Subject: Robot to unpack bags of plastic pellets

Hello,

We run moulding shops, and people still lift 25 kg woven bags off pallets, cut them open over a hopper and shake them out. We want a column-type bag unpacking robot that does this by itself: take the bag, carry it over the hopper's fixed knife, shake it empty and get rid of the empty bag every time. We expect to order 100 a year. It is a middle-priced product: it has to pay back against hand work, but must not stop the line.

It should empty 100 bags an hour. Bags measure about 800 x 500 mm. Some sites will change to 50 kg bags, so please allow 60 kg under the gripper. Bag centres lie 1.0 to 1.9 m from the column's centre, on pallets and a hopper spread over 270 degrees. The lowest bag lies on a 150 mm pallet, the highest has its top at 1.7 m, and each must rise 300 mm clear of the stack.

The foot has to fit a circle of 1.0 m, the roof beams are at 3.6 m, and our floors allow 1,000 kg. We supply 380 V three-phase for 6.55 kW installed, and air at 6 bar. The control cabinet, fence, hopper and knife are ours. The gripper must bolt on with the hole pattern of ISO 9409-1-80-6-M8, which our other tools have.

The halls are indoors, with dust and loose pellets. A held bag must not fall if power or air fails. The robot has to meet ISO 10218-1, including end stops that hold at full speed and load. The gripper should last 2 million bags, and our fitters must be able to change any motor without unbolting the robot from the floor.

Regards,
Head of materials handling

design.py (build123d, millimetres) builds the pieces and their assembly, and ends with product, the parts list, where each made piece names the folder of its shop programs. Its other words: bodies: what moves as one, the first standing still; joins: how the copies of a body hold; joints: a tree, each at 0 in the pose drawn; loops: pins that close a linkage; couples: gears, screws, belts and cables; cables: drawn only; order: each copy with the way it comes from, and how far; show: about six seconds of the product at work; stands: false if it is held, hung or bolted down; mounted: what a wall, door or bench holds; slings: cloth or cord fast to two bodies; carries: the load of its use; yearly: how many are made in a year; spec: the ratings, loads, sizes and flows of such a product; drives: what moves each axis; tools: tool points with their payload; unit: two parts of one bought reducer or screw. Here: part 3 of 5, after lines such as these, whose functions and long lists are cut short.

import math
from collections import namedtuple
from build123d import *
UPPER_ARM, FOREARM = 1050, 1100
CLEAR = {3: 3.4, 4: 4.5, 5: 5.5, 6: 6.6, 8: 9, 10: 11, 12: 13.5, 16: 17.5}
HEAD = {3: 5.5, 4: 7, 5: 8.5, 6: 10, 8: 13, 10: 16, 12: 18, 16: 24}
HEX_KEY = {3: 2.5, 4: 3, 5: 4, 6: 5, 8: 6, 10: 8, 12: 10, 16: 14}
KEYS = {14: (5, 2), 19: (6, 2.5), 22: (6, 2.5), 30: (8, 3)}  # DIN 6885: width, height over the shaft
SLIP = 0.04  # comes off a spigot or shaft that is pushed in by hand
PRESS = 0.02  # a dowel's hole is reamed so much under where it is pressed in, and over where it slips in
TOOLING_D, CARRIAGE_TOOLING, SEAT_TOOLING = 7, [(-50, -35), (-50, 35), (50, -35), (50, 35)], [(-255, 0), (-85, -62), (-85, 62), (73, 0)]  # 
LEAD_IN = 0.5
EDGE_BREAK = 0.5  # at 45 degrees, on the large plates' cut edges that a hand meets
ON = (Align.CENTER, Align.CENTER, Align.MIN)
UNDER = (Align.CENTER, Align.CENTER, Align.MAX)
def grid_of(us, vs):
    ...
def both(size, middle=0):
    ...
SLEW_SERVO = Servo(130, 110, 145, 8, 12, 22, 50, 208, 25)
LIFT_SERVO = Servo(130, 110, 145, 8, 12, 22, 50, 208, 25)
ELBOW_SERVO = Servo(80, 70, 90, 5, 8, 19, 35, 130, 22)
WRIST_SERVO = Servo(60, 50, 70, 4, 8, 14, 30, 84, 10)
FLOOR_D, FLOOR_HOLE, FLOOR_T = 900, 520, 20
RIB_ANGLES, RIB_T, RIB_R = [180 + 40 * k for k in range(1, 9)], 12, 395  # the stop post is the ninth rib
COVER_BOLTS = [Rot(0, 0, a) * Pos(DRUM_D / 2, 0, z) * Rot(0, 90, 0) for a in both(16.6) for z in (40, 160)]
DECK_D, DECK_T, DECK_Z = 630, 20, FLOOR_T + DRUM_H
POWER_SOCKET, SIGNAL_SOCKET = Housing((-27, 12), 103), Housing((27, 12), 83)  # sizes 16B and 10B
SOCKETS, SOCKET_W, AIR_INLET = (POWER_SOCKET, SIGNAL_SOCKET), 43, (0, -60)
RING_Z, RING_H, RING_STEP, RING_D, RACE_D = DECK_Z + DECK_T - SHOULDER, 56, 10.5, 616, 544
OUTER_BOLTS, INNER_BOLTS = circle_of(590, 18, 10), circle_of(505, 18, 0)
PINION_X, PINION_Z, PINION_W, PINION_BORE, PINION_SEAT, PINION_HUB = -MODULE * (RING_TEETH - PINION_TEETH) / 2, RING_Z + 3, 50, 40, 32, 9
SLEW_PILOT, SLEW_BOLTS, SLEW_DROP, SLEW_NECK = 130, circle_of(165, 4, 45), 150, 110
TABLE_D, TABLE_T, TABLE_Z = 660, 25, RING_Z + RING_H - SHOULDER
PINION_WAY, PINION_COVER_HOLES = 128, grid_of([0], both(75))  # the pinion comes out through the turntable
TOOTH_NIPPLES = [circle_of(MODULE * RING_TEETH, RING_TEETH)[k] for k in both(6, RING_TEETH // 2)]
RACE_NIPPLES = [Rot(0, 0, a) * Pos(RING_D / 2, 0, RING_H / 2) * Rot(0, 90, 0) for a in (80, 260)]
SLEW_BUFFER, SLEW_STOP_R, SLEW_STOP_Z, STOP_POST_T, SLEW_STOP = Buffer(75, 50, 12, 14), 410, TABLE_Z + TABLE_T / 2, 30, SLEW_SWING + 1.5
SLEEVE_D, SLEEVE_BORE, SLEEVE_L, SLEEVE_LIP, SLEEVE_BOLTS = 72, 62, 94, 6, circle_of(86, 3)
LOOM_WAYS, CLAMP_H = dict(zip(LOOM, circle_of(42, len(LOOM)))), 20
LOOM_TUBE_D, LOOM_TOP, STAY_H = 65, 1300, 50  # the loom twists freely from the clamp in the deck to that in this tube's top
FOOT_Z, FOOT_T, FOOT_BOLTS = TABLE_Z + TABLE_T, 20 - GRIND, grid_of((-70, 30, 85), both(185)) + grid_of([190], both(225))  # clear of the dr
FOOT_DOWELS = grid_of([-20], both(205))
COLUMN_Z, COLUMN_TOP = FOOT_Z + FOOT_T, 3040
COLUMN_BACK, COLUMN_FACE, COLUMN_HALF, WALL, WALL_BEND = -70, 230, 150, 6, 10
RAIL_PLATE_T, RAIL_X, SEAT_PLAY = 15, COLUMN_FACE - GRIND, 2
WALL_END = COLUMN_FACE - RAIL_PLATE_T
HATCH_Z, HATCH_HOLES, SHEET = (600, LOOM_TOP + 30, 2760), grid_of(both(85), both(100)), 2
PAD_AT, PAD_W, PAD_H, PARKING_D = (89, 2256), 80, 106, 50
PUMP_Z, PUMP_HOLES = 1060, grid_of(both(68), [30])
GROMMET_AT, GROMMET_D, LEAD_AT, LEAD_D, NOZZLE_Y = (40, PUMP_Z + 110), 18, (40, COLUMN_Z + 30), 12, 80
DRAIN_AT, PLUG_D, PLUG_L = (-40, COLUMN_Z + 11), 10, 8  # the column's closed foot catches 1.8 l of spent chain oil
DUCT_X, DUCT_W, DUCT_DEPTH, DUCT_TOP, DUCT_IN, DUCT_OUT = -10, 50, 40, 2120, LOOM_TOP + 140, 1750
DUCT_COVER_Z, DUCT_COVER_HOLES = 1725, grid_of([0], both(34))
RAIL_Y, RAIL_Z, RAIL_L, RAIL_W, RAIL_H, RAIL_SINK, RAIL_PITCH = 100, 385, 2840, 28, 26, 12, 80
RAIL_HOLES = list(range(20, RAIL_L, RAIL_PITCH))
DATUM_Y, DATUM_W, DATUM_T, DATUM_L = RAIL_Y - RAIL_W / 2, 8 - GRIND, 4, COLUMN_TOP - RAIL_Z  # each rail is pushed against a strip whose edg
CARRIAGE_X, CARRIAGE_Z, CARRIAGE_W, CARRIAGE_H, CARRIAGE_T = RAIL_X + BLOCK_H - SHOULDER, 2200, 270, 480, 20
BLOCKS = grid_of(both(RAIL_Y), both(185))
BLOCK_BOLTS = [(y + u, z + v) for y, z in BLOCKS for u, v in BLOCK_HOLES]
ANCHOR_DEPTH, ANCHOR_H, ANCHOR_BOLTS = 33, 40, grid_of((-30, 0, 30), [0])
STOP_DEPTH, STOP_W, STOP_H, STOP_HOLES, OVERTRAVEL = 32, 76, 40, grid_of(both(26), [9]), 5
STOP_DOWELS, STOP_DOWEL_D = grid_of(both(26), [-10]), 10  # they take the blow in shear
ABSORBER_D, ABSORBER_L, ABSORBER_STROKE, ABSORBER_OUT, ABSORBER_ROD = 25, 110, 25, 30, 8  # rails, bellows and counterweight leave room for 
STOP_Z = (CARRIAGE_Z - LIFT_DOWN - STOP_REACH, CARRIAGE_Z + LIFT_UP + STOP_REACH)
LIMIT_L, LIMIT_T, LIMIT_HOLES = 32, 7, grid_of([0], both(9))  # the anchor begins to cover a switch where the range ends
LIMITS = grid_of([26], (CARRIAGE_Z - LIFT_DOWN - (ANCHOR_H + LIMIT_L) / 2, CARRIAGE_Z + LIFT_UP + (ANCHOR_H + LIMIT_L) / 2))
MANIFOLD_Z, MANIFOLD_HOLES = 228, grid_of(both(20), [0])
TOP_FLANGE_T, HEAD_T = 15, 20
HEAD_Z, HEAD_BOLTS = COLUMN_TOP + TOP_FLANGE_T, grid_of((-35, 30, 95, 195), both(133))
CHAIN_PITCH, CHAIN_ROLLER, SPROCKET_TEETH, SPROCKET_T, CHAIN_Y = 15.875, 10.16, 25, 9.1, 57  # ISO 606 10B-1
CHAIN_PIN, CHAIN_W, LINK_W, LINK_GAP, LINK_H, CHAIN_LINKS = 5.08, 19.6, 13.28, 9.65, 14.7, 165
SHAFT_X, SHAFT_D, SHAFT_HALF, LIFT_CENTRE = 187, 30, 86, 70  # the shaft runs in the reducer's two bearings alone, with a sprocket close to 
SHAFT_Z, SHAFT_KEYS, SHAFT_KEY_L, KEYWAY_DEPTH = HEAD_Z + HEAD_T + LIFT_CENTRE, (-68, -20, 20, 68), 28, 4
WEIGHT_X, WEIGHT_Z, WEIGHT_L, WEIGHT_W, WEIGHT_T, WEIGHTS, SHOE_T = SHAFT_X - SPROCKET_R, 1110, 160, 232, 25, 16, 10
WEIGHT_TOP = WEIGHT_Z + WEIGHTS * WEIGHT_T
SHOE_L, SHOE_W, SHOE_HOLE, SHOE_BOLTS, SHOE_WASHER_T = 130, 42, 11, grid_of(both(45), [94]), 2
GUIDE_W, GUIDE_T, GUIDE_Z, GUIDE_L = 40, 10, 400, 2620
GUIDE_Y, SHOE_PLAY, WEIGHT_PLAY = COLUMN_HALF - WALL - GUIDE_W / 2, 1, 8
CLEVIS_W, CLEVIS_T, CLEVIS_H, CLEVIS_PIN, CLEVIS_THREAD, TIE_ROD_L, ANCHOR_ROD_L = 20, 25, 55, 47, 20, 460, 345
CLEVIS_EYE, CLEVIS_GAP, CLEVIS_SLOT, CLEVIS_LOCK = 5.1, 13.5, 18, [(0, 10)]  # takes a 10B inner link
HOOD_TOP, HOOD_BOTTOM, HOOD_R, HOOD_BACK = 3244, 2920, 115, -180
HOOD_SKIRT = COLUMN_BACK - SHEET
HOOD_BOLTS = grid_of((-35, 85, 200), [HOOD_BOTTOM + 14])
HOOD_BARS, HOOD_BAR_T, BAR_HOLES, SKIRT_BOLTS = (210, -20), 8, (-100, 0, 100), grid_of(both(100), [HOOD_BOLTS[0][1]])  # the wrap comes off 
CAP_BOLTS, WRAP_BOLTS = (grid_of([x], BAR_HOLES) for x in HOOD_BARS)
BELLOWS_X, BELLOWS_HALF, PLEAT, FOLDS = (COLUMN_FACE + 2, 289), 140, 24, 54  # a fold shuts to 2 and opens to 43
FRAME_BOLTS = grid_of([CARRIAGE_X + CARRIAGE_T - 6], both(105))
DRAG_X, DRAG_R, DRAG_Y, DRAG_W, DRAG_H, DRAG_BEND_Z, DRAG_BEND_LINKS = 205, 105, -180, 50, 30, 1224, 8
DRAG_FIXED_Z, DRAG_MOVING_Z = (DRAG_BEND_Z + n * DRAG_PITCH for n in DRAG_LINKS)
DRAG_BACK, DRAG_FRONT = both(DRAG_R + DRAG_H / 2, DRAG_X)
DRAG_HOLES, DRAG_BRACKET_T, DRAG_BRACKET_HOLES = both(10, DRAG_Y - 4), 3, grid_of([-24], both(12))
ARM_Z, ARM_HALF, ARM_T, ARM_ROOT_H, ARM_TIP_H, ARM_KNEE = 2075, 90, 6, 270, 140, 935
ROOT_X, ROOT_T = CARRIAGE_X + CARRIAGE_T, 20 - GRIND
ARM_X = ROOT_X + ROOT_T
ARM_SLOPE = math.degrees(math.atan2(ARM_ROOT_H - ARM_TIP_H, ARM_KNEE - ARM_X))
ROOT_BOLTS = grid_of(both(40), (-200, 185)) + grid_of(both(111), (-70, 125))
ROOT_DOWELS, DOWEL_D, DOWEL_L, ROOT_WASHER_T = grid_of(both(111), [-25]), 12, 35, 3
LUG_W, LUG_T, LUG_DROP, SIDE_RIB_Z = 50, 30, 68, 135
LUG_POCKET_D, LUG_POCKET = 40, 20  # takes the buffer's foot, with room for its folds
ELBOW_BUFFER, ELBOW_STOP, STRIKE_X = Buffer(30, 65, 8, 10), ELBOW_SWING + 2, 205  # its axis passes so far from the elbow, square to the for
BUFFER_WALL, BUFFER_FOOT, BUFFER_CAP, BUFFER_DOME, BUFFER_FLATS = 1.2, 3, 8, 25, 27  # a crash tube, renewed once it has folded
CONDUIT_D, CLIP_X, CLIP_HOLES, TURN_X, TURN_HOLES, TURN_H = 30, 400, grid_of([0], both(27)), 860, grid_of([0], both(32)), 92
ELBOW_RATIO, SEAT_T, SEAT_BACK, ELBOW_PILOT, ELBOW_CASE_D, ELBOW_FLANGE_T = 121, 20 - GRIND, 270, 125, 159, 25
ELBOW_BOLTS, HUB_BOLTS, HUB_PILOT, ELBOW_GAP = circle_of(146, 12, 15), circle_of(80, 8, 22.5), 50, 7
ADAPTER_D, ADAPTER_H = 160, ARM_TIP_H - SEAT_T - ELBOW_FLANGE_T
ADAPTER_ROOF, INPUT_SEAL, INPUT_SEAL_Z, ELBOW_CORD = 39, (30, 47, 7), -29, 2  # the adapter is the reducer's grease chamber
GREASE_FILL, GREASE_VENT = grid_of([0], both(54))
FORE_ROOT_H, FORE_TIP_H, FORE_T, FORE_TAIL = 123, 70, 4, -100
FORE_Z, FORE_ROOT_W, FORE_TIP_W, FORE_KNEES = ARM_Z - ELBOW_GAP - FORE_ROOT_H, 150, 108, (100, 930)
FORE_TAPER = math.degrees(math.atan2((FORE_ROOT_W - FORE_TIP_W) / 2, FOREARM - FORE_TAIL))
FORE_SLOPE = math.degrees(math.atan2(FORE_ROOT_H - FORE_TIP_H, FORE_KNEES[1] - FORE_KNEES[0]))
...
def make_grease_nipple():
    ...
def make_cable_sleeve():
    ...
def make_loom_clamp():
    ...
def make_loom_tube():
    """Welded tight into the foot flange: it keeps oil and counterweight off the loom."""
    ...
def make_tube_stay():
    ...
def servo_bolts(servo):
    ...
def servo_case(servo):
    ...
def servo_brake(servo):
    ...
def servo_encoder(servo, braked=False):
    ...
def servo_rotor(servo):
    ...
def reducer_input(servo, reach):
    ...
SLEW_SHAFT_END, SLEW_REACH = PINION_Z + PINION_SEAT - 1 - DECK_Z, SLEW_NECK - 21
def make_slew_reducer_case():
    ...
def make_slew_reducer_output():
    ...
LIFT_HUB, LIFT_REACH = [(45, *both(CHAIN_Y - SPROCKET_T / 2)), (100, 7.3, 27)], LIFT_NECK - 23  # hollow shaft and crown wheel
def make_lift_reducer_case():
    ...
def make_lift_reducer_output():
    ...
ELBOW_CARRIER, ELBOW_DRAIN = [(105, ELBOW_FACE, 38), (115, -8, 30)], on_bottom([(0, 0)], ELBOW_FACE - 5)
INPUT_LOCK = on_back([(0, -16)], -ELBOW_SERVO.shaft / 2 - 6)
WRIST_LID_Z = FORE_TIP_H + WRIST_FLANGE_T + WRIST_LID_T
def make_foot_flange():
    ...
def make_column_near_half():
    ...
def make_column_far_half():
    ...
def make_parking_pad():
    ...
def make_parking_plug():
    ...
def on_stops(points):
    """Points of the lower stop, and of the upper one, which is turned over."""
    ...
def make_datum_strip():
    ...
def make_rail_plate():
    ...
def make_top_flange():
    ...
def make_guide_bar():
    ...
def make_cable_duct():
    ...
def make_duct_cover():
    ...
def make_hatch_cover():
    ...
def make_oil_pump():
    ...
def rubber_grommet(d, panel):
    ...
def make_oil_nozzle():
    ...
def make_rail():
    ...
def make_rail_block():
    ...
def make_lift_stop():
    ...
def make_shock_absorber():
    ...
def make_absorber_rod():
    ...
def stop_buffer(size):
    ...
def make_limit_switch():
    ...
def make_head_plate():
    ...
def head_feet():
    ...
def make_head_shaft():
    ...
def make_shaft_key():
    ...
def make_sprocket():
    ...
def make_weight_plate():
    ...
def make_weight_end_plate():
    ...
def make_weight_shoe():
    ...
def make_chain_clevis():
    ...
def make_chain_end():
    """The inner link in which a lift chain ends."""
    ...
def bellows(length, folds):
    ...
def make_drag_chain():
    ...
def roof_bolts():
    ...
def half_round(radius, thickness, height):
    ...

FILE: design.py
def make_stop_lug():
    with BuildPart() as lug:
        with BuildSketch(Plane.XZ):
            Rectangle(LUG_W, LUG_DROP, align=(Align.CENTER, Align.MAX))
            with Locations((0, -LUG_DROP)):
                Circle(LUG_W / 2)
        extrude(amount=LUG_T / 2, both=True)
        drill(on_near([(0, -LUG_DROP)], -LUG_T / 2), ELBOW_BUFFER.thread, LUG_T)
        drill(on_near([(0, -LUG_DROP)], -LUG_T / 2), LUG_POCKET_D, LUG_POCKET)
    return lug.part


def make_buffer():
    """The tube folds between foot and cap at a nearly even force."""
    radius, height = ELBOW_BUFFER.d / 2, ELBOW_BUFFER.height
    rim = height - BUFFER_DOME + math.sqrt(BUFFER_DOME ** 2 - radius ** 2)
    with BuildPart() as buffer:
        with BuildSketch(Plane.XZ):
            with BuildLine():
                Polyline((0, height), (0, 0), (radius, 0), (radius, rim))
                RadiusArc((0, height), (radius, rim), BUFFER_DOME)
            make_face()
        revolve(axis=Axis.Z)
        revolve(stepped((ELBOW_BUFFER.d - 2 * BUFFER_WALL, BUFFER_FOOT, height - BUFFER_CAP)), Axis.Z, mode=Mode.SUBTRACT)
        revolve(spigot(ELBOW_BUFFER.thread, 0, -ELBOW_BUFFER.stud), Axis.Z)
        drill(on_bottom([(0, 0)], -ELBOW_BUFFER.stud), 2, ELBOW_BUFFER.stud + BUFFER_FOOT)  # vent
        for y in both(BUFFER_FLATS / 2 + 2):
            block(both(radius), both(2, y), (height - BUFFER_CAP + BUFFER_WALL, height), Mode.SUBTRACT)  # spanner flats
    return buffer.part


def make_conduit_clip():
    with BuildPart() as clip:
        block(both(13), both(20), (0, CONDUIT_D + 14))
        fillet(clip.edges().filter_by(Axis.X).group_by(Axis.Z)[-1], 8)
        block(both(13), both(34), (0, 6))
        drill(on_front([(0, CONDUIT_D / 2 + 5)], 13), CONDUIT_D + 1, 26)
        drill(on_top(CLIP_HOLES, 6), CLEAR[5], 6)
    return clip.part


def make_conduit_guide():
    """Stands plumb on the sloping roof, and turns the loom upward."""
    plumb = Plane(Rot(0, -ARM_SLOPE, 0))
    with BuildPart() as guide:
        with BuildSketch(plumb.offset(-10)):
            RectangleRounded(46, 44, 4)
        extrude(amount=TURN_H + 10)
        split(bisect_by=Plane.XY)
        block(both(12), both(40), (0, 6))
        with BuildSketch(plumb.offset(-10)):
            Circle(CONDUIT_D / 2 + 1)
        extrude(amount=TURN_H + 10, mode=Mode.SUBTRACT)
        with BuildSketch(Plane.YZ):
            outline([(-17, -1), (17, -1), (17, 50), (0, 68), (-17, 50)])
        extrude(amount=-50, mode=Mode.SUBTRACT)
        drill(on_top(TURN_HOLES, 6), CLEAR[5], 6)
    return guide.part


def make_elbow_adapter():
    with BuildPart() as adapter:
        revolve(half_section(ADAPTER_SECTION, LEAD_IN), Axis.Z)
        tap_blind(on_bottom(ELBOW_BOLTS), 6, 16)
        tap_blind(on_top(servo_bolts(ELBOW_SERVO), ADAPTER_H), ELBOW_SERVO.screw, 14)
        drill(on_top([GREASE_FILL], ADAPTER_H), 8, 10)
        drill(on_top([GREASE_FILL], ADAPTER_H), 7, ADAPTER_ROOF)
        drill(on_top([GREASE_VENT], ADAPTER_H), PLUG_D, PLUG_L + 3)
        drill(on_top([GREASE_VENT], ADAPTER_H), PLUG_D - 1, ADAPTER_ROOF)
    return adapter.part


def make_elbow_o_ring():
    with BuildPart() as ring:
        Torus((ELBOW_PILOT + ELBOW_CORD) / 2, ELBOW_CORD / 2)
    return ring.part


# Forearm and wrist

def make_forearm_side():
    stretch = 1 / math.cos(math.radians(FORE_TAPER))
    corners = [(FORE_TAIL, 0), (FOREARM, 0), (FOREARM, FORE_TIP_H), (FORE_KNEES[1], FORE_TIP_H), (FORE_KNEES[0], FORE_ROOT_H), (FORE_TAIL, FORE_ROOT_H)]
    with BuildPart() as side:
        with BuildSketch(Plane.XZ):
            outline([((x - FORE_TAIL) * stretch, z) for x, z in corners])
        extrude(amount=FORE_T / 2, both=True)
        chamfer(rims(side, Axis.Y), EDGE_BREAK)
    return side.part


def make_forearm_floor():
    with BuildPart() as floor:
        with BuildSketch():
            outline(fore_plan(FORE_TAIL, FOREARM))
            Circle(52, mode=Mode.SUBTRACT)  # way to the hub's screws
            with Locations((FOREARM, 0)):
                Circle(fore_half(FOREARM))
                Circle(HOUSING_D / 2 + 1, mode=Mode.SUBTRACT)
        extrude(amount=FORE_T)
        chamfer(rims(floor, Axis.Z).group_by(Axis.Z)[0], EDGE_BREAK)
        drill(on_bottom(HUB_COVER_BOLTS), 4, FORE_T)
    return floor.part


def make_forearm_roof():
    slope = math.radians(FORE_SLOPE)
    length = (FORE_KNEES[1] - FORE_KNEES[0] - FORE_T * math.sin(slope)) / math.cos(slope)
    wide, narrow = (fore_half(x) for x in FORE_KNEES)
    with BuildPart() as roof:
        with BuildSketch():
            outline([(0, -wide), (length, -narrow), (length, narrow), (0, wide)])
        extrude(amount=-FORE_T)
        chamfer(rims(roof, Axis.Z).group_by(Axis.Z)[-1], EDGE_BREAK)
        drill(on_top(grid_of((GLAND_RUN, FORE_EXIT - FORE_KNEES[0]), [0])), GLAND_D, FORE_T)
    return roof.part


def make_forearm_hub():
    with BuildPart() as hub:
        with BuildSketch():
            outline(fore_plan(FORE_TAIL, FORE_KNEES[0]))
        extrude(amount=-HUB_T)
        Hole(HUB_PILOT / 2)
        countersink([Pos()], HUB_PILOT)
        drill(on_top(HUB_BOLTS), CLEAR[10], HUB_T)
    return hub.part


def make_wrist_plate():
    with BuildPart() as plate:
        with BuildSketch():
            outline(about([(-FOREARM, 0)], fore_plan(FORE_KNEES[1], FOREARM)))
            Circle(fore_half(FOREARM))
        extrude(amount=-WRIST_PLATE_T)
        Hole(HOUSING_D / 2)
        countersink([Pos()], HOUSING_D)
        drill(on_top(WRIST_BOLTS + about([(VALVE_X - FOREARM, 0)], VALVE_FEET)) + [Pos(0, 0, -FORE_TIP_H) * WRIST.inverse() * EARTHS[3]], 5, WRIST_PLATE_T)
    return plate.part


def make_forearm_tail():
    with BuildPart() as tail:
        block((0, FORE_T), both(fore_half(FORE_TAIL + FORE_T)), (FORE_T, FORE_ROOT_H - HUB_T))
    return tail.part


def make_forearm_rib():
    with BuildPart() as rib:
        block(both(FORE_RIB_T / 2), both(fore_half(FORE_RIB_X + FORE_RIB_T / 2) - STRIKE_T), (FORE_T, FORE_RIB_H))
    return rib.part


def make_strike_plate():
    with BuildPart() as plate:
        block(both(STRIKE_L / 2), both(STRIKE_T / 2), (FORE_T, FORE_RIB_H))
    return plate.part


def make_forearm_nose():
    return half_round(FORE_TIP_W / 2, FORE_T, FORE_TIP_H)


def make_switch_shelf():
    with BuildPart() as shelf:
        with BuildSketch() as plan:
            outline([(x, fore_half(FOREARM + x) + FORE_T) for x in (-40, 0)] + [(0, 86), (-40, 86)])
            fillet(plan.vertices().group_by(Axis.Y)[-1], 5)
        extrude(amount=-FORE_T)
        drill(on_top(about([SWITCH_AT[:2]], SWITCH_HOLES)), CLEAR[4], FORE_T)
    return shelf.part


def make_pressure_switch():
    with BuildPart() as switch:
        with BuildSketch():
            RectangleRounded(30, 22, 3)
        extrude(amount=34)
        boss(on_far([(0, 10)], 11), 9, 5)  # push-in port
        drill(on_bottom(SWITCH_HOLES), 4, 8)
    return switch.part


def make_hub_cover():
    with BuildPart() as cover:
        Cylinder(67, 1, align=UNDER)
        drill(on_top(HUB_COVER_BOLTS), CLEAR[4], 1)
    return cover.part


def make_conduit_gland():
    with BuildPart() as gland:
        with BuildSketch():
            RegularPolygon(19, 6, major_radius=False)
        extrude(amount=7)
        revolve(stepped((GLAND_D, -8, 0), (36, 0, 24)), Axis.Z)
        Hole(14.5)
        drill([Pos(0, 0, 24)], CONDUIT_D + 0.5, 18)
    return gland.part


def make_gland_nut():
    with BuildPart() as nut:
        with BuildSketch():
            RegularPolygon(19, 6, major_radius=False)
        extrude(amount=-5)
        Hole(GLAND_D / 2)
    return nut.part


def make_valve_bracket():
    with BuildPart() as bracket:
        extrude(folded(VALVE_BRACKET, VALVE_BRACKET_T, [VALVE_BRACKET_T] * 2, Plane.XZ), 30, both=True)
        drill(on_bottom(VALVE_FEET), CLEAR[5], VALVE_BRACKET_T)
        drill(on_back(about([(0, VALVE_Z)], VALVE_HOLES)), CLEAR[4], VALVE_BRACKET_T)
        drill(on_bottom([(SHELF_GLAND, 0)], VALVE_BRACKET[0][1]), GLAND_D + 0.5, VALVE_BRACKET_T)
    return bracket.part


VALVE_OUTLETS = grid_of(both(7, SHELF_GLAND), both(7))


def make_valve_block():
    with BuildPart() as valves:
        block((-48, 0), both(28), (-24, 14))  # manifold
        for x in (-46, -22):
            block((x, x + 20), (-62, -28), (-18, 12))  # spool housing
            block((x - 1, x + 21), (-88, -62), (-20, 42))  # coils and plug
        boss(on_top(VALVE_OUTLETS, 14), 11, 10)
        boss(on_back(grid_of(both(12), [-5]), -48), 14, 10)  # air inlet and signal socket
        drill(on_front(VALVE_HOLES), 4, 10)
    return valves.part


def make_wrist_housing():
    with BuildPart() as housing:
        revolve(half_section(HOUSING_SECTION, LEAD_IN), Axis.Z)
        drill(on_top(WRIST_BOLTS, FORE_TIP_H + WRIST_FLANGE_T), CLEAR[5], WRIST_FLANGE_T)
    return housing.part


def make_wrist_spindle():
    with BuildPart() as spindle:
        revolve(half_section(SPINDLE_SECTION, LEAD_IN), Axis.Z)
        roots = [(WRIST_BEARING[0] / 2, WRIST_BEARING_Z[0]), (WRIST_SEAL[0] / 2, SPINDLE_Z + COUPLING_T)]
        fillet([e for e in spindle.edges().filter_by(GeomType.CIRCLE) if any(math.dist((e.radius, e.arc_center.Z), root) < 0.01 for root in roots)], SPINDLE_FILLET)
        extrude(spline(WRIST_SHAFT_D, SPINDLE_Z, hub=True), SPINDLE_TOP - SPINDLE_Z, mode=Mode.SUBTRACT)
        drill(on_bottom(COUPLING_BOLTS, SPINDLE_Z), 6, COUPLING_T)
    return spindle.part

def shaft_seal(bore, outside, width):
    with BuildPart() as seal:
        revolve(half_section([(bore / 2 + 1, 0), (outside / 2, 0), (outside / 2, width), (outside / 2 - 2, width), (outside / 2 - 2, 2), (bore / 2 + 3, 2), (bore / 2 + 2, 6), (bore / 2, 5)]), Axis.Z)
    return seal.part


def make_lock_nut():
    with BuildPart() as nut:
        with BuildSketch():
            Circle(26)
            Circle(WRIST_BEARING[0] / 2, mode=Mode.SUBTRACT)
            with PolarLocations(26, 4):
                Rectangle(4, 5, mode=Mode.SUBTRACT)
        extrude(amount=8)
    return nut.part


def make_wrist_extension():
    with BuildPart() as extension:
        revolve(half_section(EXTENSION_SECTION, LEAD_IN), Axis.Z)
        drill(on_top(COUPLING_BOLTS, EXTENSION_L), CLEAR[6], COUPLING_T)
        drill(on_bottom(TOOL_BOLTS), 8, TOOL_FLANGE_T)
        drill(on_bottom(TOOL_PIN), TOOL_PIN_D - PRESS, TOOL_FLANGE_T)
    return extension.part


# Gripper

def make_tool_plate():
    with BuildPart() as plate:
        with BuildSketch():
            with Locations(((LEFT_X + SPACER_X) / 2, 0)):
                RectangleRounded(SPACER_X - LEFT_X + UPRIGHT_W, 2 * BAR_HALF - 30, 6)
        extrude(amount=-PLATE_T)
        Hole(COUPLING_PILOT / 2)
        countersink([Pos()], COUPLING_PILOT)
        drill(on_top(TOOL_BOLTS), CLEAR[8], PLATE_T)
        drill(on_top(EJECTOR_BOLTS), 6, PLATE_T)
        drill([TOOL.inverse() * EARTHS[4]], 5, PLATE_T)
        drill(on_top(TOOL_PIN), TOOL_PIN_D + PRESS, PLATE_T)
        drill(on_top(grid_of((LEFT_X, SPACER_X), BAR_BOLTS_Y)), CLEAR[8], PLATE_T)
    return plate.part


def make_tool_ring():
    """Pressed into the tool plate, it centres the gripper in the flange's recess."""
    foot, head = (COUPLING_PILOT + PRESS) / 2, (TOOL_PILOT - SLIP) / 2
    with BuildPart() as ring:
        revolve(half_section([(TOOL_BORE / 2, 1 - PLATE_T), (foot, 1 - PLATE_T), (foot, 0), (head, 0), (head, TOOL_RING_L), (TOOL_BORE / 2, TOOL_RING_L)], LEAD_IN), Axis.Z)
    return ring.part


def make_step_plate():
    with BuildPart() as plate:
        with BuildSketch():
            with Locations((SPACER_X - BAR / 2, 0)):
                RectangleRounded(110, 2 * BAR_HALF - 2, 6, align=(Align.MIN, Align.CENTER))
        extrude(amount=PLATE_T)
        drill(on_bottom(grid_of((SPACER_X, RIGHT_X), BAR_BOLTS_Y)), CLEAR[8], PLATE_T)
    return plate.part


def make_spacer_bar():
    with BuildPart() as bar:
        Box(BAR, 120, BAR)
        drill(on_top(grid_of([0], BAR_BOLTS_Y), BAR / 2), CLEAR[8], BAR)
    return bar.part


def make_cross_bar():
    with BuildPart() as bar:
        Box(BAR, 2 * BAR_HALF, BAR)
        tap_blind(on_top(grid_of([0], BAR_BOLTS_Y), BAR / 2), 8, 18)
        tap_blind(on_near([(0, 0)], -BAR_HALF) + on_far([(0, 0)], BAR_HALF), 12, 24)
    return bar.part


def upright(bar_z, over):
    eye = bar_z - FRAME_Z - FRAME_T
    with BuildPart() as post:
        Box(UPRIGHT_W, PLATE_T, eye + over, align=ON)
        drill(on_near([(0, eye)], -PLATE_T / 2), CLEAR[12], PLATE_T)
        tap_blind(on_bottom(UPRIGHT_FEET), 5, 12)
    return post.part


def make_tall_upright():
    return upright(CROSS_BARS[0][1], 27)


def make_short_upright():
    return upright(CROSS_BARS[1][1], 20)


def make_gripper_frame():
    with BuildPart() as frame:
        with BuildSketch():
            RectangleRounded(FRAME_L, FRAME_W, 3)
            RectangleRounded(60, FRAME_W - 50, 10, mode=Mode.SUBTRACT)  # for the ejector and the hoses
        extrude(amount=FRAME_T)
        chamfer(frame.edges().filter_by(Plane.XY), EDGE_BREAK)
        drill(on_bottom(UPRIGHT_BOLTS + HANGER_BOLTS + yoke_bolts()), CLEAR[5], FRAME_T)
        drill(on_bottom(about([(RIGHT_X, 0)], SENSOR_FEET)), 5, FRAME_T)
    return frame.part


def yoke_bolts():
    return about([(LEVER_X, CLAW_Y), (-LEVER_X, -CLAW_Y)], YOKE_HOLES)


def make_hanger():
    with BuildPart() as hanger:
        block(both(HANGER_T / 2), both(HANGER_W / 2), (-16, FRAME_Z - NEEDLE_Z))
        drill(on_front([(0, 0)], HANGER_T / 2), BUSH_D, HANGER_T)
        countersink(on_front([(0, 0)], HANGER_T / 2), BUSH_D)
        tap_blind(on_top(HANGER_HOLES, FRAME_Z - NEEDLE_Z), 5, 12)
    return hanger.part


def make_bush():
    with BuildPart() as bush:
        revolve(spigot(BUSH_D + 0.08, 0, -11), Axis.Z)
        boss([Pos()], 20, 1)
        Hole(PIVOT_D / 2)
    return bush.part


def make_needle_bar():
    with BuildPart() as bar:
        Box(2 * NEEDLE_SHOULDER, NEEDLE_BAR, NEEDLE_BAR)
        Cylinder(NEEDLE_JOURNAL / 2, FRAME_L, rotation=(0, 90, 0))
        ends = bar.edges().filter_by(GeomType.CIRCLE).sort_by(Axis.X)
        chamfer([ends[0], ends[-1]], LEAD_IN)
        drill(on_top(grid_of(NEEDLE_XS, [0]), NEEDLE_BAR / 2), NEEDLE_HOLE, NEEDLE_BAR)
    return bar.part


def make_needle():
    with BuildPart() as needle:
        revolve(half_section(NEEDLE_SECTION), Axis.Z)
        drill(on_front([(0, -12)], NEEDLE_D / 2), TOMMY_D, NEEDLE_D)
    return needle.part


def make_lever():
    with BuildPart() as lever:
        with BuildSketch(Plane.YZ):
            Circle(NEEDLE_BAR)
            SlotCenterPoint((LEVER_EYE[0] / 2, LEVER_EYE[1] / 2), LEVER_EYE, 20)
            Rectangle(NEEDLE_BAR + 0.2, NEEDLE_BAR + 0.2, mode=Mode.SUBTRACT)
        extrude(amount=LEVER_T / 2, both=True)
        drill(on_front([LEVER_EYE], LEVER_T / 2), PIN_D, LEVER_T)
    return lever.part


def make_cylinder_yoke():
    top = FRAME_Z - CLAW_Z
    with BuildPart() as yoke:
        block(both(YOKE_W / 2), both(YOKE_L / 2), (-11, top))
        block(both(YOKE_GAP / 2), both(YOKE_L), (-11, top - PLATE_T), Mode.SUBTRACT)
        drill(on_front([(0, 0)], YOKE_W / 2), PIN_D, YOKE_W)
        drill(on_top(YOKE_HOLES, top), 5, PLATE_T)
    return yoke.part


def make_claw_cylinder():
    """Its pivot lies along x at the origin, and its rod points to -y."""
    with BuildPart() as body:
        boss(on_near([(0, 0)], 20), CLAW_D - 3, 125)
        boss(on_near([(0, 0)], 20), CLAW_D, 52)
        boss(on_near([(0, 0)], -85), CLAW_D, 20)
        chamfer(body.edges().filter_by(GeomType.CIRCLE).sort_by(Axis.Y)[-1], 1.5)
        boss(on_near([(0, 0)], -105), 32, 12)
        boss(on_back(grid_of(CLAW_PORTS, [0]), 2.5 - CLAW_D / 2), 12, 18.5)  # push-in tees
        block((-CLAW_D / 2 - 14, 3 - CLAW_D / 2), both(8, CLAW_PORTS[1]), (-4, 30))  # check valve on the gripping port
        boss(on_back([(CLAW_PORTS[1], 20)], -CLAW_D / 2 - 14), 8, 4)  # its hand vent
        drill(on_far([(0, 0)], -22), CLAW_BORE, CLAW_STROKE + 12)
        drill(on_far([(0, 0)], -22), CLAW_ROD + 0.1, 100)
        drill(on_front([(0, 0)], CLAW_D), PIN_D, 2 * CLAW_D)
    return body.part


def make_claw_rod():
    with BuildPart() as rod:
        boss(on_near([(0, 0)], -22 - CLAW_STROKE), CLAW_BORE - 0.1, 12)
        boss(on_near([(0, 0)], -22 - CLAW_STROKE), CLAW_ROD, CLAW_LENGTH - CLAW_STROKE - 50)
        block(both(FORK_W / 2), (-CLAW_LENGTH - 10, 34 - CLAW_LENGTH), both(FORK_W / 2))
        block(both(LEVER_T / 2 + 0.4), (-CLAW_LENGTH - 10, 20 - CLAW_LENGTH), both(FORK_W), Mode.SUBTRACT)
        drill(on_front([(-CLAW_LENGTH, 0)], FORK_W), PIN_D, 2 * FORK_W)
    return rod.part


def clevis_pin(grip, d=PIN_D - 0.05, groove=6):
    with BuildPart() as pin:
        revolve(stepped((2 * groove, 0, 2), (d, -grip - 0.2, 0), (groove, -grip - 3, 0), (d, -grip - 3, -grip - 0.95)), Axis.Z)
        chamfer(pin.edges().group_by(Axis.Z)[0], LEAD_IN)
    return pin.part


def e_clip(groove):
    outside, mouth = {4: (9, 3.3), 6: (12.2, 5.3)}[groove]  # DIN 6799
    with BuildPart() as clip:
        with BuildSketch():
            Circle(outside / 2)
            Circle(groove / 2, mode=Mode.SUBTRACT)
            Rectangle(mouth, outside, align=(Align.CENTER, Align.MIN), mode=Mode.SUBTRACT)
        extrude(amount=0.7)
    return clip.part


def flatted_rod(play):
    with BuildSketch(Plane.XY.offset(-16)) as section:
        Circle(8 + play)
        Rectangle(20, 14 + 2 * play, mode=Mode.INTERSECT)
    return section.sketch


def make_ejector_cylinder():
    with BuildPart() as body:
        with BuildSketch():
            RectangleRounded(EJECTOR_W, EJECTOR_W, 5)
            with Locations(*grid_of(both(15), both(EJECTOR_W / 2))):
                Rectangle(4, 8, mode=Mode.SUBTRACT)  # sensor slots, left empty
        extrude(amount=-EJECTOR_L)
        block(both(EJECTOR_W / 2), both(45), (-EJECTOR_EAR, 0))
        boss(on_near(grid_of([0], EJECTOR_PORTS), -EJECTOR_W / 2), 12, 14)
        drill([Pos(0, 0, -16)], 32, EJECTOR_STROKE + 12)
        extrude(flatted_rod(0.05), -EJECTOR_L, mode=Mode.SUBTRACT)
        drill(on_top(EJECTOR_BOLTS), CLEAR[6], EJECTOR_EAR)
    return body.part


EJECTOR_TIP = STRIPPER_Z + STRIPPER_T - EJECTOR_Z


def make_ejector_rod():
    with BuildPart() as rod:
        boss(on_bottom([(0, 0)], -16), 31.9, 12)
        extrude(flatted_rod(0), EJECTOR_TIP + 16)
        drill(on_bottom([(0, 0)], EJECTOR_TIP), 8, 15)
    return rod.part


def make_ejector_post():
    with BuildPart() as post:
        Cylinder(6, -EJECTOR_Z - PLATE_T, align=ON)
        Hole(3.5)
    return post.part


def make_stripper():
    with BuildPart() as stripper:
        with BuildSketch():
            RectangleRounded(STRIPPER_L, STRIPPER_W, 6)
            with Locations(*grid_of(NEEDLE_XS, both(STRIPPER_W / 2))):
                SlotCenterToCenter(STRIPPER_W - 2 * NEEDLE_Y, COMB_SLOT, rotation=90, mode=Mode.SUBTRACT)  # open, so that the needles swing out
            with Locations(*grid_of(both(52), both(58)), *grid_of(both(120), both(58))):
                RectangleRounded(56, 74, 6, mode=Mode.SUBTRACT)  # the bag sensor looks through one of these
        extrude(amount=STRIPPER_T)
        drill(on_top(STRIPPER_TOOLING, STRIPPER_T), TOOLING_D, STRIPPER_T)
        chamfer(stripper.edges().filter_by(Plane.XY), EDGE_BREAK)
        Hole(CLEAR[8] / 2)
    return stripper.part


def make_sensor_bracket():
    with BuildPart() as bracket:
        extrude(folded(SENSOR_BRACKET, SHEET, [SHEET], Plane.YZ), UPRIGHT_W / 2, both=True)
        drill(on_top(SENSOR_FEET), CLEAR[5], SHEET)
        drill(on_near(SENSOR_HOLES, SENSOR_BRACKET[1][0]), CLEAR[3], SHEET)
    return bracket.part


def make_bag_sensor():
    with BuildPart() as sensor:
        block(both(10), (0, 12), (-62, -24))
        boss(on_bottom([(0, 6)], -62), 10, 8)  # lens
        drill(on_near(SENSOR_HOLES), 3, 12)
    return sensor.part


# Fasteners

def cap_screw(m, length):
    with BuildPart() as screw:
        revolve(stepped((HEAD[m], 0, m), (m, -length, 0)), Axis.Z)
        with BuildSketch(Plane.XY.offset(m)):
            RegularPolygon(HEX_KEY[m] / 2, 6, major_radius=False)
        extrude(amount=-0.55 * m, mode=Mode.SUBTRACT)
    return screw.part


def button_screw(m, length):
    rim, height, key = {4: (3.8, 2.2, 2.5), 5: (4.75, 2.75, 3), 6: (5.25, 3.3, 4), 8: (7, 4.4, 5), 10: (8.75, 5.5, 6)}[m]
    with BuildPart() as screw:
        with BuildSketch(Plane.XZ):
            with BuildLine():
                Polyline((0.45 * m, height), (0, height), (0, -length), (m / 2, -length), (m / 2, 0), (rim, 0), (rim, 0.15 * height))
                RadiusArc((0.45 * m, height), (rim, 0.15 * height), rim)
            make_face()
        revolve(axis=Axis.Z)
        with BuildSketch(Plane.XY.offset(height)):
            RegularPolygon(key / 2, 6, major_radius=False)
        extrude(amount=-0.6 * height, mode=Mode.SUBTRACT)
    return screw.part


def set_screw(m, length):
    with BuildPart() as screw:
        Cylinder(m / 2, length, align=UNDER)
        with BuildSketch():
            RegularPolygon(m / 4, 6, major_radius=False)
        extrude(amount=-m / 2, mode=Mode.SUBTRACT)
    return screw.part


def make_clinch_nut():
    with BuildPart() as nut:
        revolve(stepped((5.4, -0.9, 0), (7.9, 0, 2)), Axis.Z)
        Hole(2)
    return nut.part


def make_earth_lug():
    with BuildPart() as lug:
        Cylinder(5, LUG_PALM, align=ON)
        block((0, 9), both(2), (0, LUG_PALM))
        boss(on_front([(0, 3.2)], 7), 6, 10)
        drill([Pos(0, 0, LUG_PALM)], 5.3, LUG_PALM)
    return lug.part


def hex_nut(m, locking=False):
    with BuildPart() as nut:
        with BuildSketch():
            RegularPolygon(NUTS[m][0] / 2, 6, major_radius=False)
        extrude(amount=NUTS[m][1])
        if locking:
            with Locations((0, 0, NUTS[m][1])):
                Cone(0.76 * m, 0.65 * m, 0.3 * m, align=ON)
        Hole(m / 2)
    return nut.part


def plain_washer(bore, outside, thickness):
    with BuildPart() as washer:
        Cylinder(outside / 2, thickness, align=ON)
        Hole(bore / 2)
    return washer.part


def threaded_rod(m, length):
    with BuildPart() as rod:
        Cylinder(m / 2, length, align=UNDER)
    return rod.part


def dowel(d, length):
    with BuildPart() as pin:
        Cylinder(d / 2, length, align=ON)
        chamfer(pin.edges().filter_by(GeomType.CIRCLE), d / 10)
    return pin.part


def within(frames, places):
    return [frame * place for frame in (frames if isinstance(frames, list) else [frames]) for place in places]


CAP, BUTTON, GRUB = "ISO4762", "ISO7380", "ISO4026"
WEIGHT_ENDS = [Pos(WEIGHT_X, 0, WEIGHT_Z) * Rot(180, 0, 0), Pos(WEIGHT_X, 0, WEIGHT_TOP)]
SHOES = within(WEIGHT_ENDS, [Rot(0, 0, a) for a in (0, 180)])
LIFT_STOPS = [Pos(RAIL_X, 0, STOP_Z[0]), Pos(RAIL_X, 0, STOP_Z[1]) * Rot(180, 0, 0)]
ABSORBERS = within(LIFT_STOPS, [Pos(STOP_DEPTH / 2, 0, STOP_H / 2 + ABSORBER_OUT)])  # set, and locked by a 10 wide band of medium threadlocker: a lock nut has no room under the bellows
PADS = on_near([PAD_AT], -COLUMN_HALF) + on_far([PAD_AT], COLUMN_HALF)
ADAPTER_TOP = ARM * Pos(UPPER_ARM, 0, ARM_TIP_H)
NIPPLES = within(Pos(0, 0, RING_Z), RACE_NIPPLES) + on_top(TOOTH_NIPPLES, FOOT_Z) + within(ADAPTER_TOP, on_top([GREASE_FILL]))
PLUGS = on_back([DRAIN_AT], COLUMN_BACK + WALL - PLUG_L) + within(ADAPTER_TOP, on_top([GREASE_VENT])) + within(ELBOW_DRIVE, ELBOW_DRAIN)
CLEVISES = on_top(WEIGHT_RODS, WEIGHT_CLEVIS_Z) + on_top(ANCHOR_RODS, ANCHOR_CLEVIS_Z)
CHAIN_PINS = within(CLEVISES, on_near([(0, CLEVIS_PIN)], -CLEVIS_T / 2))
SPROCKETS = within(SHAFT_ENDS, [Pos(0, 0, CHAIN_Y)])
CARRIAGE_BOTTOM, CARRIAGE_TOP = both(CARRIAGE_H / 2, CARRIAGE_Z)
YOKE_PINS, FORK_PINS = within(CLAWS, on_front([(0, 0)], YOKE_W / 2)), within(CLAWS, on_front([(-CLAW_LENGTH, 0)], FORK_W / 2))
PIN_CLIPS = within(YOKE_PINS, [Pos(0, 0, -YOKE_W - 0.92) * Rot(0, 0, 90)]) + within(FORK_PINS, [Pos(0, 0, -FORK_W - 0.92)])
NEEDLE_PLACES = within(NEEDLE_BARS, on_top(grid_of(NEEDLE_XS, [0]), -NEEDLE_BAR / 2))
SLEW_BUFFERS = on_near([(-SLEW_STOP_R, SLEW_STOP_Z)], -STOP_POST_T / 2) + on_far([(-SLEW_STOP_R, SLEW_STOP_Z)], STOP_POST_T / 2)
ELBOW_BUFFERS = within(STOP_LUGS, on_near([(0, -LUG_DROP)], LUG_POCKET - LUG_T / 2))  # screwed home with medium threadlocker
GLANDS = within(FORE_ROOF, on_top(grid_of((GLAND_RUN, FORE_EXIT - FORE_KNEES[0]), [0]))) + [SHELF]

# One earth screw each on base, column, upper arm, forearm and gripper, on faces left bare
EARTHS = [Pos(240, 0, DECK_Z) * Rot(0, 180, 0), Pos(-WALL / 2, -55, LOOM_TOP - STAY_H) * Rot(0, -90, 0), ARM * on_roof(760) * Pos(0, 55, 0) * Rot(0, 0, 180),
          FORE * Pos(940, -44, FORE_TIP_H) * Rot(0, 0, 90), TOOL * Pos(-20, -60, 0)]

# Standard, thread, length and places of each kind of screw; all but those of covers and earth go in with medium threadlocker
SCREWS = {
    "Socket screw": (CAP, 4, 10, within(SOCKET_FACE, on_front(socket_bolts(), 4))),
    "Slew motor screw": (CAP, 8, 25, within(SLEW_MOTOR, on_top(servo_bolts(SLEW_SERVO), SLEW_SERVO.ear))),
    "Slew reducer screw": (BUTTON, 10, 35, within(SLEW_DRIVE, on_top(SLEW_BOLTS, DECK_T))),
    "Pinion screw": (CAP, 12, 25, on_top([(PINION_X, 0)], PINION_Z + PINION_SEAT + 5)),
    "Ring screw": (CAP, 12, 50, on_top(OUTER_BOLTS, RING_Z + RING_H - RING_STEP - 13)),
    "Turntable screw": (CAP, 12, 45, on_top(INNER_BOLTS, FOOT_Z)),
    "Sleeve screw": (CAP, 5, 16, within(SLEEVE, on_top(SLEEVE_BOLTS, SLEEVE_LIP))),
    "Pinion cover screw": (BUTTON, 5, 10, on_top(about([(PINION_X, 0)], PINION_COVER_HOLES), FOOT_Z + SHEET)),
    "Foot screw": (CAP, 16, 40, on_top(FOOT_BOLTS, COLUMN_Z)),
    "Rail screw": (CAP, 8, 25, on_front(grid_of(both(RAIL_Y), [RAIL_Z + z for z in RAIL_HOLES]), RAIL_X + RAIL_H - RAIL_SINK)),
    "Stop screw": (CAP, 8, 35, within(LIFT_STOPS, on_front(STOP_HOLES, STOP_DEPTH - 9))),
    "Switch screw": (CAP, 3, 10, on_front(about(LIMITS, LIMIT_HOLES), COLUMN_FACE + LIMIT_T - 3)),
    "Hatch screw": (BUTTON, 6, 8, on_back(about(grid_of([0], HATCH_Z), HATCH_HOLES), COLUMN_BACK - SHEET)),
    "Pump screw": (CAP, 6, 10, on_back(about([(0, PUMP_Z)], PUMP_HOLES), COLUMN_BACK - 3)),
    "Duct screw": (BUTTON, 4, 6, on_near(about([(DUCT_X, DUCT_COVER_Z)], DUCT_COVER_HOLES), -COLUMN_HALF - DUCT_DEPTH - SHEET)),
    "Shoe screw": (CAP, 6, 20, within(SHOES, on_top(SHOE_BOLTS, SHOE_T + SHOE_WASHER_T))),
    "Clevis screw": (GRUB, 5, 6, within(CLEVISES, on_near(CLEVIS_LOCK, -12))),
    "Head screw": (CAP, 10, 35, on_top(HEAD_BOLTS, HEAD_Z + HEAD_T)),
    "Head foot screw": (CAP, 10, 35, on_bottom(head_feet(), HEAD_Z)),
    "Sprocket screw": (GRUB, 8, 16, within(SPROCKETS, on_front([(0, 15)], SHAFT_D / 2 + KEYS[SHAFT_D][1] + 16))),
    "Lift motor screw": (CAP, 8, 25, within(LIFT_MOTOR, on_top(servo_bolts(LIFT_SERVO), LIFT_SERVO.ear))),
    "Hood screw": (BUTTON, 6, 8, on_near(HOOD_BOLTS, -COLUMN_HALF - SHEET) + on_far(HOOD_BOLTS, COLUMN_HALF + SHEET)),
    "Cap screw": (BUTTON, 5, 12, on_top(CAP_BOLTS, HOOD_TOP + SHEET)),
    "Wrap screw": (BUTTON, 5, 10, on_top(WRAP_BOLTS, HOOD_TOP)),
    "Skirt screw": (BUTTON, 6, 8, on_back(SKIRT_BOLTS, HOOD_SKIRT)),
    "Service cover screw": (BUTTON, 6, 10, [SERVICE_COVER * place * Pos(0, 0, SHEET) for place in COVER_BOLTS]),
    "Earth screw": (CAP, 5, 8, within(EARTHS, [Pos(0, 0, LUG_PALM)])),
    "Foot frame screw": (BUTTON, 5, 10, on_top(FRAME_BOLTS, COLUMN_Z + SHEET)),
    "Frame screw": (BUTTON, 5, 10, on_top(FRAME_BOLTS, CARRIAGE_TOP + SHEET) + on_bottom(FRAME_BOLTS, CARRIAGE_BOTTOM - SHEET)),
    "Drag bracket screw": (CAP, 6, 10, on_near(about([(DRAG_BACK, DRAG_FIXED_Z)], DRAG_BRACKET_HOLES), -COLUMN_HALF - DRAG_BRACKET_T)),
    "Fixed end screw": (CAP, 5, 8, on_back(grid_of(DRAG_HOLES, [DRAG_FIXED_Z]), DRAG_BACK - DRAG_BRACKET_T)),
    "Moving end screw": (CAP, 5, 12, on_front(grid_of(DRAG_HOLES, [DRAG_MOVING_Z]), DRAG_FRONT + ARM_T)),
    "Block screw": (CAP, 8, 20, within(CARRIAGE, on_front(BLOCK_BOLTS, ROOT_X - 9))),
    "Chain anchor screw": (CAP, 10, 25, within(CARRIAGE, on_front(ANCHOR_BOLTS, ROOT_X - 11))),
    "Manifold screw": (CAP, 5, 25, within(CARRIAGE, on_front(about([(0, MANIFOLD_Z)], MANIFOLD_HOLES), ROOT_X + 16))),
    "Root screw": (CAP, 16, 40, within(CARRIAGE, on_front(ROOT_BOLTS, ARM_X + ROOT_WASHER_T))),
    "Clip screw": (CAP, 5, 12, within(within(ARM, roof_bolts()), [Pos(0, 0, 6)])),
    "Elbow screw": (CAP, 6, 50, within(ELBOW_DRIVE, on_bottom(ELBOW_BOLTS, 7 - SEAT_T))),
    "Input gear screw": (GRUB, 5, 6, within(ELBOW_MOTOR, INPUT_LOCK)),
    "Elbow motor screw": (CAP, 5, 20, within(ELBOW_MOTOR, on_top(servo_bolts(ELBOW_SERVO), ELBOW_SERVO.ear))),
    "Hub screw": (CAP, 10, 30, within(FORE, on_bottom(HUB_BOLTS, FORE_ROOT_H - HUB_T))),
    "Hub cover screw": (BUTTON, 4, 6, within(FORE, on_bottom(HUB_COVER_BOLTS, -1))),
    "Valve bracket screw": (CAP, 5, 12, within(VALVE_STAND, on_top(VALVE_FEET, VALVE_BRACKET_T))),
    "Valve screw": (CAP, 4, 10, within(VALVE_STAND, on_front(about([(0, VALVE_Z)], VALVE_HOLES), VALVE_BRACKET_T))),
    "Pressure switch screw": (CAP, 4, 10, within(PRESSURE_SWITCH, on_bottom(SWITCH_HOLES, -FORE_T))),
    "Wrist screw": (CAP, 5, 25, within(WRIST, on_top(WRIST_BOLTS, WRIST_LID_Z))),
    "Wrist motor screw": (CAP, 4, 16, within(WRIST_MOTOR, on_top(servo_bolts(WRIST_SERVO), WRIST_SERVO.ear))),
    "Coupling screw": (CAP, 6, 20, within(SPINDLE, on_bottom(COUPLING_BOLTS, SPINDLE_Z - COUPLING_T))),
    "Tool screw": (CAP, 8, 25, within(TOOL, on_bottom(TOOL_BOLTS, -PLATE_T))),
    "Cross bar screw": (CAP, 8, 25, within(TOOL, [Pos(x, y, z + BAR / 2 + PLATE_T) for x, z in CROSS_BARS for y in BAR_BOLTS_Y])),
    "Spacer screw": (CAP, 8, 60, within(TOOL, on_top(grid_of([SPACER_X], BAR_BOLTS_Y)))),
    "Eye screw": (CAP, 12, 30, within(TOOL, on_near(CROSS_BARS, -BAR_HALF - PLATE_T) + on_far(CROSS_BARS, BAR_HALF + PLATE_T))),
    "Upright screw": (CAP, 5, 25, within(TOOL, on_bottom(UPRIGHT_BOLTS, FRAME_Z))),
    "Hanger screw": (CAP, 5, 25, within(TOOL, on_top(HANGER_BOLTS, FRAME_Z + FRAME_T))),
    "Yoke screw": (CAP, 5, 25, within(TOOL, on_top(yoke_bolts(), FRAME_Z + FRAME_T))),
    "Ejector screw": (CAP, 6, 70, within(EJECTOR, on_bottom(EJECTOR_BOLTS, -EJECTOR_EAR))),
    "Stripper screw": (BUTTON, 8, 16, within(TOOL, on_bottom([(0, 0)], STRIPPER_Z))),
    "Sensor bracket screw": (CAP, 5, 12, within(SENSOR_STAND, on_bottom(SENSOR_FEET, -SHEET))),
    "Sensor screw": (CAP, 3, 12, within(SENSOR_STAND, on_near(SENSOR_HOLES, SENSOR_BRACKET[1][0]))),
}


def copies(piece, places):
    return [place * piece for place in places]

def screws(name):
    standard, m, length, places = SCREWS[name]
    return copies({CAP: cap_screw, BUTTON: button_screw, GRUB: set_screw}[standard](m, length), places)


if __name__ == "__main__":
    assembly = Compound(children=[
        Pos(0, 0, COLUMN_Z + SHEET) * bellows(CARRIAGE_BOTTOM - COLUMN_Z - 2 * SHEET, FOLDS),  # Bellows below-1
        Pos(0, 0, CARRIAGE_TOP + SHEET) * bellows(HOOD_TOP - CARRIAGE_TOP - SHEET, FOLDS),  # Bellows above-1
        Pos(DRAG_X, DRAG_Y, DRAG_BEND_Z) * make_drag_chain(),  # Drag chain-1
        Pos(0, 0, 0) * make_floor_plate(),  # Floor plate-1
        Pos(0, 0, FLOOR_T) * make_drum(),  # Drum-1
        *copies(make_base_rib(), [Pos(0, 0, FLOOR_T) * Rot(0, 0, a) for a in RIB_ANGLES]),  # Base rib
        Pos(0, 0, FLOOR_T) * Rot(0, 0, 180) * make_stop_post(),  # Stop post-1
        Pos(0, 0, DECK_Z) * make_deck(),  # Deck-1
        SERVICE_COVER * make_service_cover(),  # Service cover-1
        SOCKET_NECK * make_socket_neck(),  # Socket neck-1
        SOCKET_FACE * make_socket_plate(),  # Socket plate-1
        SOCKET_FACE * Pos(0, *POWER_SOCKET.at) * make_socket(),  # Socket-1
        SOCKET_FACE * Pos(0, *SIGNAL_SOCKET.at) * make_signal_socket(),  # Signal socket-1
        SOCKET_FACE * on_front([AIR_INLET])[0] * make_air_inlet(),  # Air inlet-1
        *copies(stop_buffer(SLEW_BUFFER), SLEW_BUFFERS),  # Slew buffer
        SLEW_DRIVE * make_slew_reducer_case(),  # Slew reducer case-1
        SLEW_DRIVE * Rot(0, 0, 180) * make_slew_reducer_output(),  # Slew reducer output-1
        SLEW_MOTOR * reducer_input(SLEW_SERVO, SLEW_REACH),  # Slew reducer input-1
        SLEW_MOTOR * servo_case(SLEW_SERVO),  # Slew motor-1
        SLEW_MOTOR * servo_brake(SLEW_SERVO),  # Slew brake-1
        SLEW_MOTOR * servo_encoder(SLEW_SERVO, braked=True),  # Slew encoder-1
        SLEW_MOTOR * servo_rotor(SLEW_SERVO),  # Slew rotor-1
        Pos(PINION_X, 0, PINION_Z) * Rot(0, 0, 180) * make_slew_pinion(),  # Slew pinion-1
        Pos(PINION_X, 0, PINION_Z + PINION_SEAT) * make_pinion_washer(),  # Pinion washer-1
        Pos(0, 0, RING_Z) * make_slewing_ring_outer(),  # Slewing ring outer-1
        Pos(0, 0, RING_Z) * make_slewing_ring_inner(),  # Slewing ring inner-1
        Pos(0, 0, TABLE_Z) * make_turntable(),  # Turntable-1
        Pos(PINION_X, 0, FOOT_Z) * make_pinion_cover(),  # Pinion cover-1
        *copies(make_grease_nipple(), NIPPLES),  # Grease nipple
        *copies(set_screw(PLUG_D, PLUG_L), PLUGS),  # Screw plug
        *copies(dowel(DOWEL_D, DOWEL_L), on_top(FOOT_DOWELS, FOOT_Z - 20)),  # Foot dowel
        SLEEVE * make_cable_sleeve(),  # Cable sleeve-1
        *copies(make_loom_clamp(), [Pos(0, 0, z) for z in (DECK_Z - SLEEVE_LIP + CLAMP_H, LOOM_TOP)]),  # Loom clamp
        Pos(0, 0, FOOT_Z) * make_loom_tube(),  # Loom tube-1
        Pos(0, 0, LOOM_TOP - STAY_H) * make_tube_stay(),  # Tube stay-1
        *copies(make_parking_pad(), PADS),  # Parking pad
        *copies(make_datum_strip(), [Pos(COLUMN_FACE, 0, RAIL_Z + DATUM_L / 2) * Rot(a, 0, 0) * Pos(0, DATUM_Y, 0) for a in (180, 0)]),  # Datum strip
        *copies(make_parking_plug(), within(PADS, [Pos(0, 0, WALL)])),  # Parking plug
        Pos(0, 0, FOOT_Z) * make_foot_flange(),  # Foot flange-1
        Pos(0, 0, COLUMN_Z) * make_column_near_half(),  # Column near half-1
        Pos(0, 0, COLUMN_Z) * make_column_far_half(),  # Column far half-1
        Pos(COLUMN_FACE, 0, COLUMN_Z) * make_rail_plate(),  # Rail plate-1
        Pos(0, 0, COLUMN_TOP) * make_top_flange(),  # Top flange-1
        *copies(make_guide_bar(), on_top(grid_of([WEIGHT_X], both(GUIDE_Y)), GUIDE_Z)),  # Guide bar
        Pos(DUCT_X, -COLUMN_HALF, COLUMN_Z) * make_cable_duct(),  # Cable duct-1
        Pos(DUCT_X, -COLUMN_HALF - DUCT_DEPTH, DUCT_COVER_Z) * make_duct_cover(),  # Duct cover-1
        *copies(make_hatch_cover(), [Pos(COLUMN_BACK, 0, z) for z in HATCH_Z]),  # Hatch cover
        Pos(COLUMN_BACK, 0, PUMP_Z) * make_oil_pump(),  # Oil pump-1
        on_back([GROMMET_AT], COLUMN_BACK)[0] * rubber_grommet(GROMMET_D, WALL),  # Grommet-1
        on_front([LEAD_AT], COLUMN_FACE)[0] * rubber_grommet(LEAD_D, RAIL_PLATE_T),  # Lead bush-1
        *copies(make_oil_nozzle(), [Pos(WEIGHT_X, 0, HEAD_Z + HEAD_T) * Rot(0, 0, a) * Pos(0, NOZZLE_Y, 0) for a in (0, 180)]),  # Oil nozzle
        *copies(make_rail(), on_top(grid_of([RAIL_X], both(RAIL_Y)), RAIL_Z)),  # Rail
        *copies(make_rail_block(), [CARRIAGE * Pos(RAIL_X, y, z) for y, z in BLOCKS]),  # Rail block
        *copies(make_lift_stop(), LIFT_STOPS),  # Lift stop
        *copies(dowel(STOP_DOWEL_D, DOWEL_L), on_front(on_stops(STOP_DOWELS), WALL_END)),  # Stop dowel
        *copies(make_shock_absorber(), ABSORBERS),  # Shock absorber
        *copies(make_absorber_rod(), ABSORBERS),  # Absorber rod
        *copies(make_limit_switch(), [Pos(COLUMN_FACE, y, z) for y, z in LIMITS]),  # Limit switch
        *copies(make_weight_plate(), [Pos(WEIGHT_X, 0, WEIGHT_Z + k * WEIGHT_T) for k in range(1, WEIGHTS - 1)]),  # Weight plate
        *copies(make_weight_end_plate(), within(WEIGHT_ENDS, [Pos(0, 0, -WEIGHT_T)])),  # Weight end plate
        *copies(make_weight_shoe(), SHOES),  # Weight shoe
        *copies(plain_washer(6.6, 22, SHOE_WASHER_T), within(SHOES, on_top(SHOE_BOLTS, SHOE_T))),  # Shoe washer
        *copies(threaded_rod(12, TIE_ROD_L), on_top(WEIGHT_RODS, WEIGHT_CLEVIS_Z + CLEVIS_THREAD)),  # Tie rod
        *copies(hex_nut(12), [p for z in (WEIGHT_TOP, WEIGHT_Z - ROD_NUT, WEIGHT_Z - 2 * ROD_NUT) for p in on_top(WEIGHT_RODS, z)]),  # Tie rod nut
        *copies(make_chain_clevis(), CLEVISES),  # Chain clevis
        *copies(make_chain_end(), within(CLEVISES, [Pos(0, 0, CLEVIS_PIN)])),  # Chain end
        *copies(clevis_pin(CLEVIS_T, CHAIN_PIN, 4), CHAIN_PINS),  # Chain pin
        *copies(e_clip(4), within(CHAIN_PINS, [Pos(0, 0, -CLEVIS_T - 0.92)])),  # Chain pin clip
        Pos(0, 0, HEAD_Z) * make_head_plate(),  # Head plate-1
        HEAD_SHAFT * make_head_shaft(),  # Head shaft-1
        *copies(make_shaft_key(), [HEAD_SHAFT * Pos(SHAFT_D / 2 - KEYWAY_DEPTH, 0, z) for z in SHAFT_KEYS]),  # Shaft key
        *copies(make_sprocket(), SPROCKETS),  # Sprocket
        HEAD_AXIS * make_lift_reducer_case(),  # Lift reducer case-1
        HEAD_SHAFT * make_lift_reducer_output(),  # Lift reducer output-1
        LIFT_MOTOR * reducer_input(LIFT_SERVO, LIFT_REACH),  # Lift reducer input-1
        LIFT_MOTOR * servo_case(LIFT_SERVO),  # Lift motor-1
        LIFT_MOTOR * servo_brake(LIFT_SERVO),  # Lift brake-1
        LIFT_MOTOR * servo_encoder(LIFT_SERVO, braked=True),  # Lift encoder-1
        LIFT_MOTOR * servo_rotor(LIFT_SERVO),  # Lift rotor-1
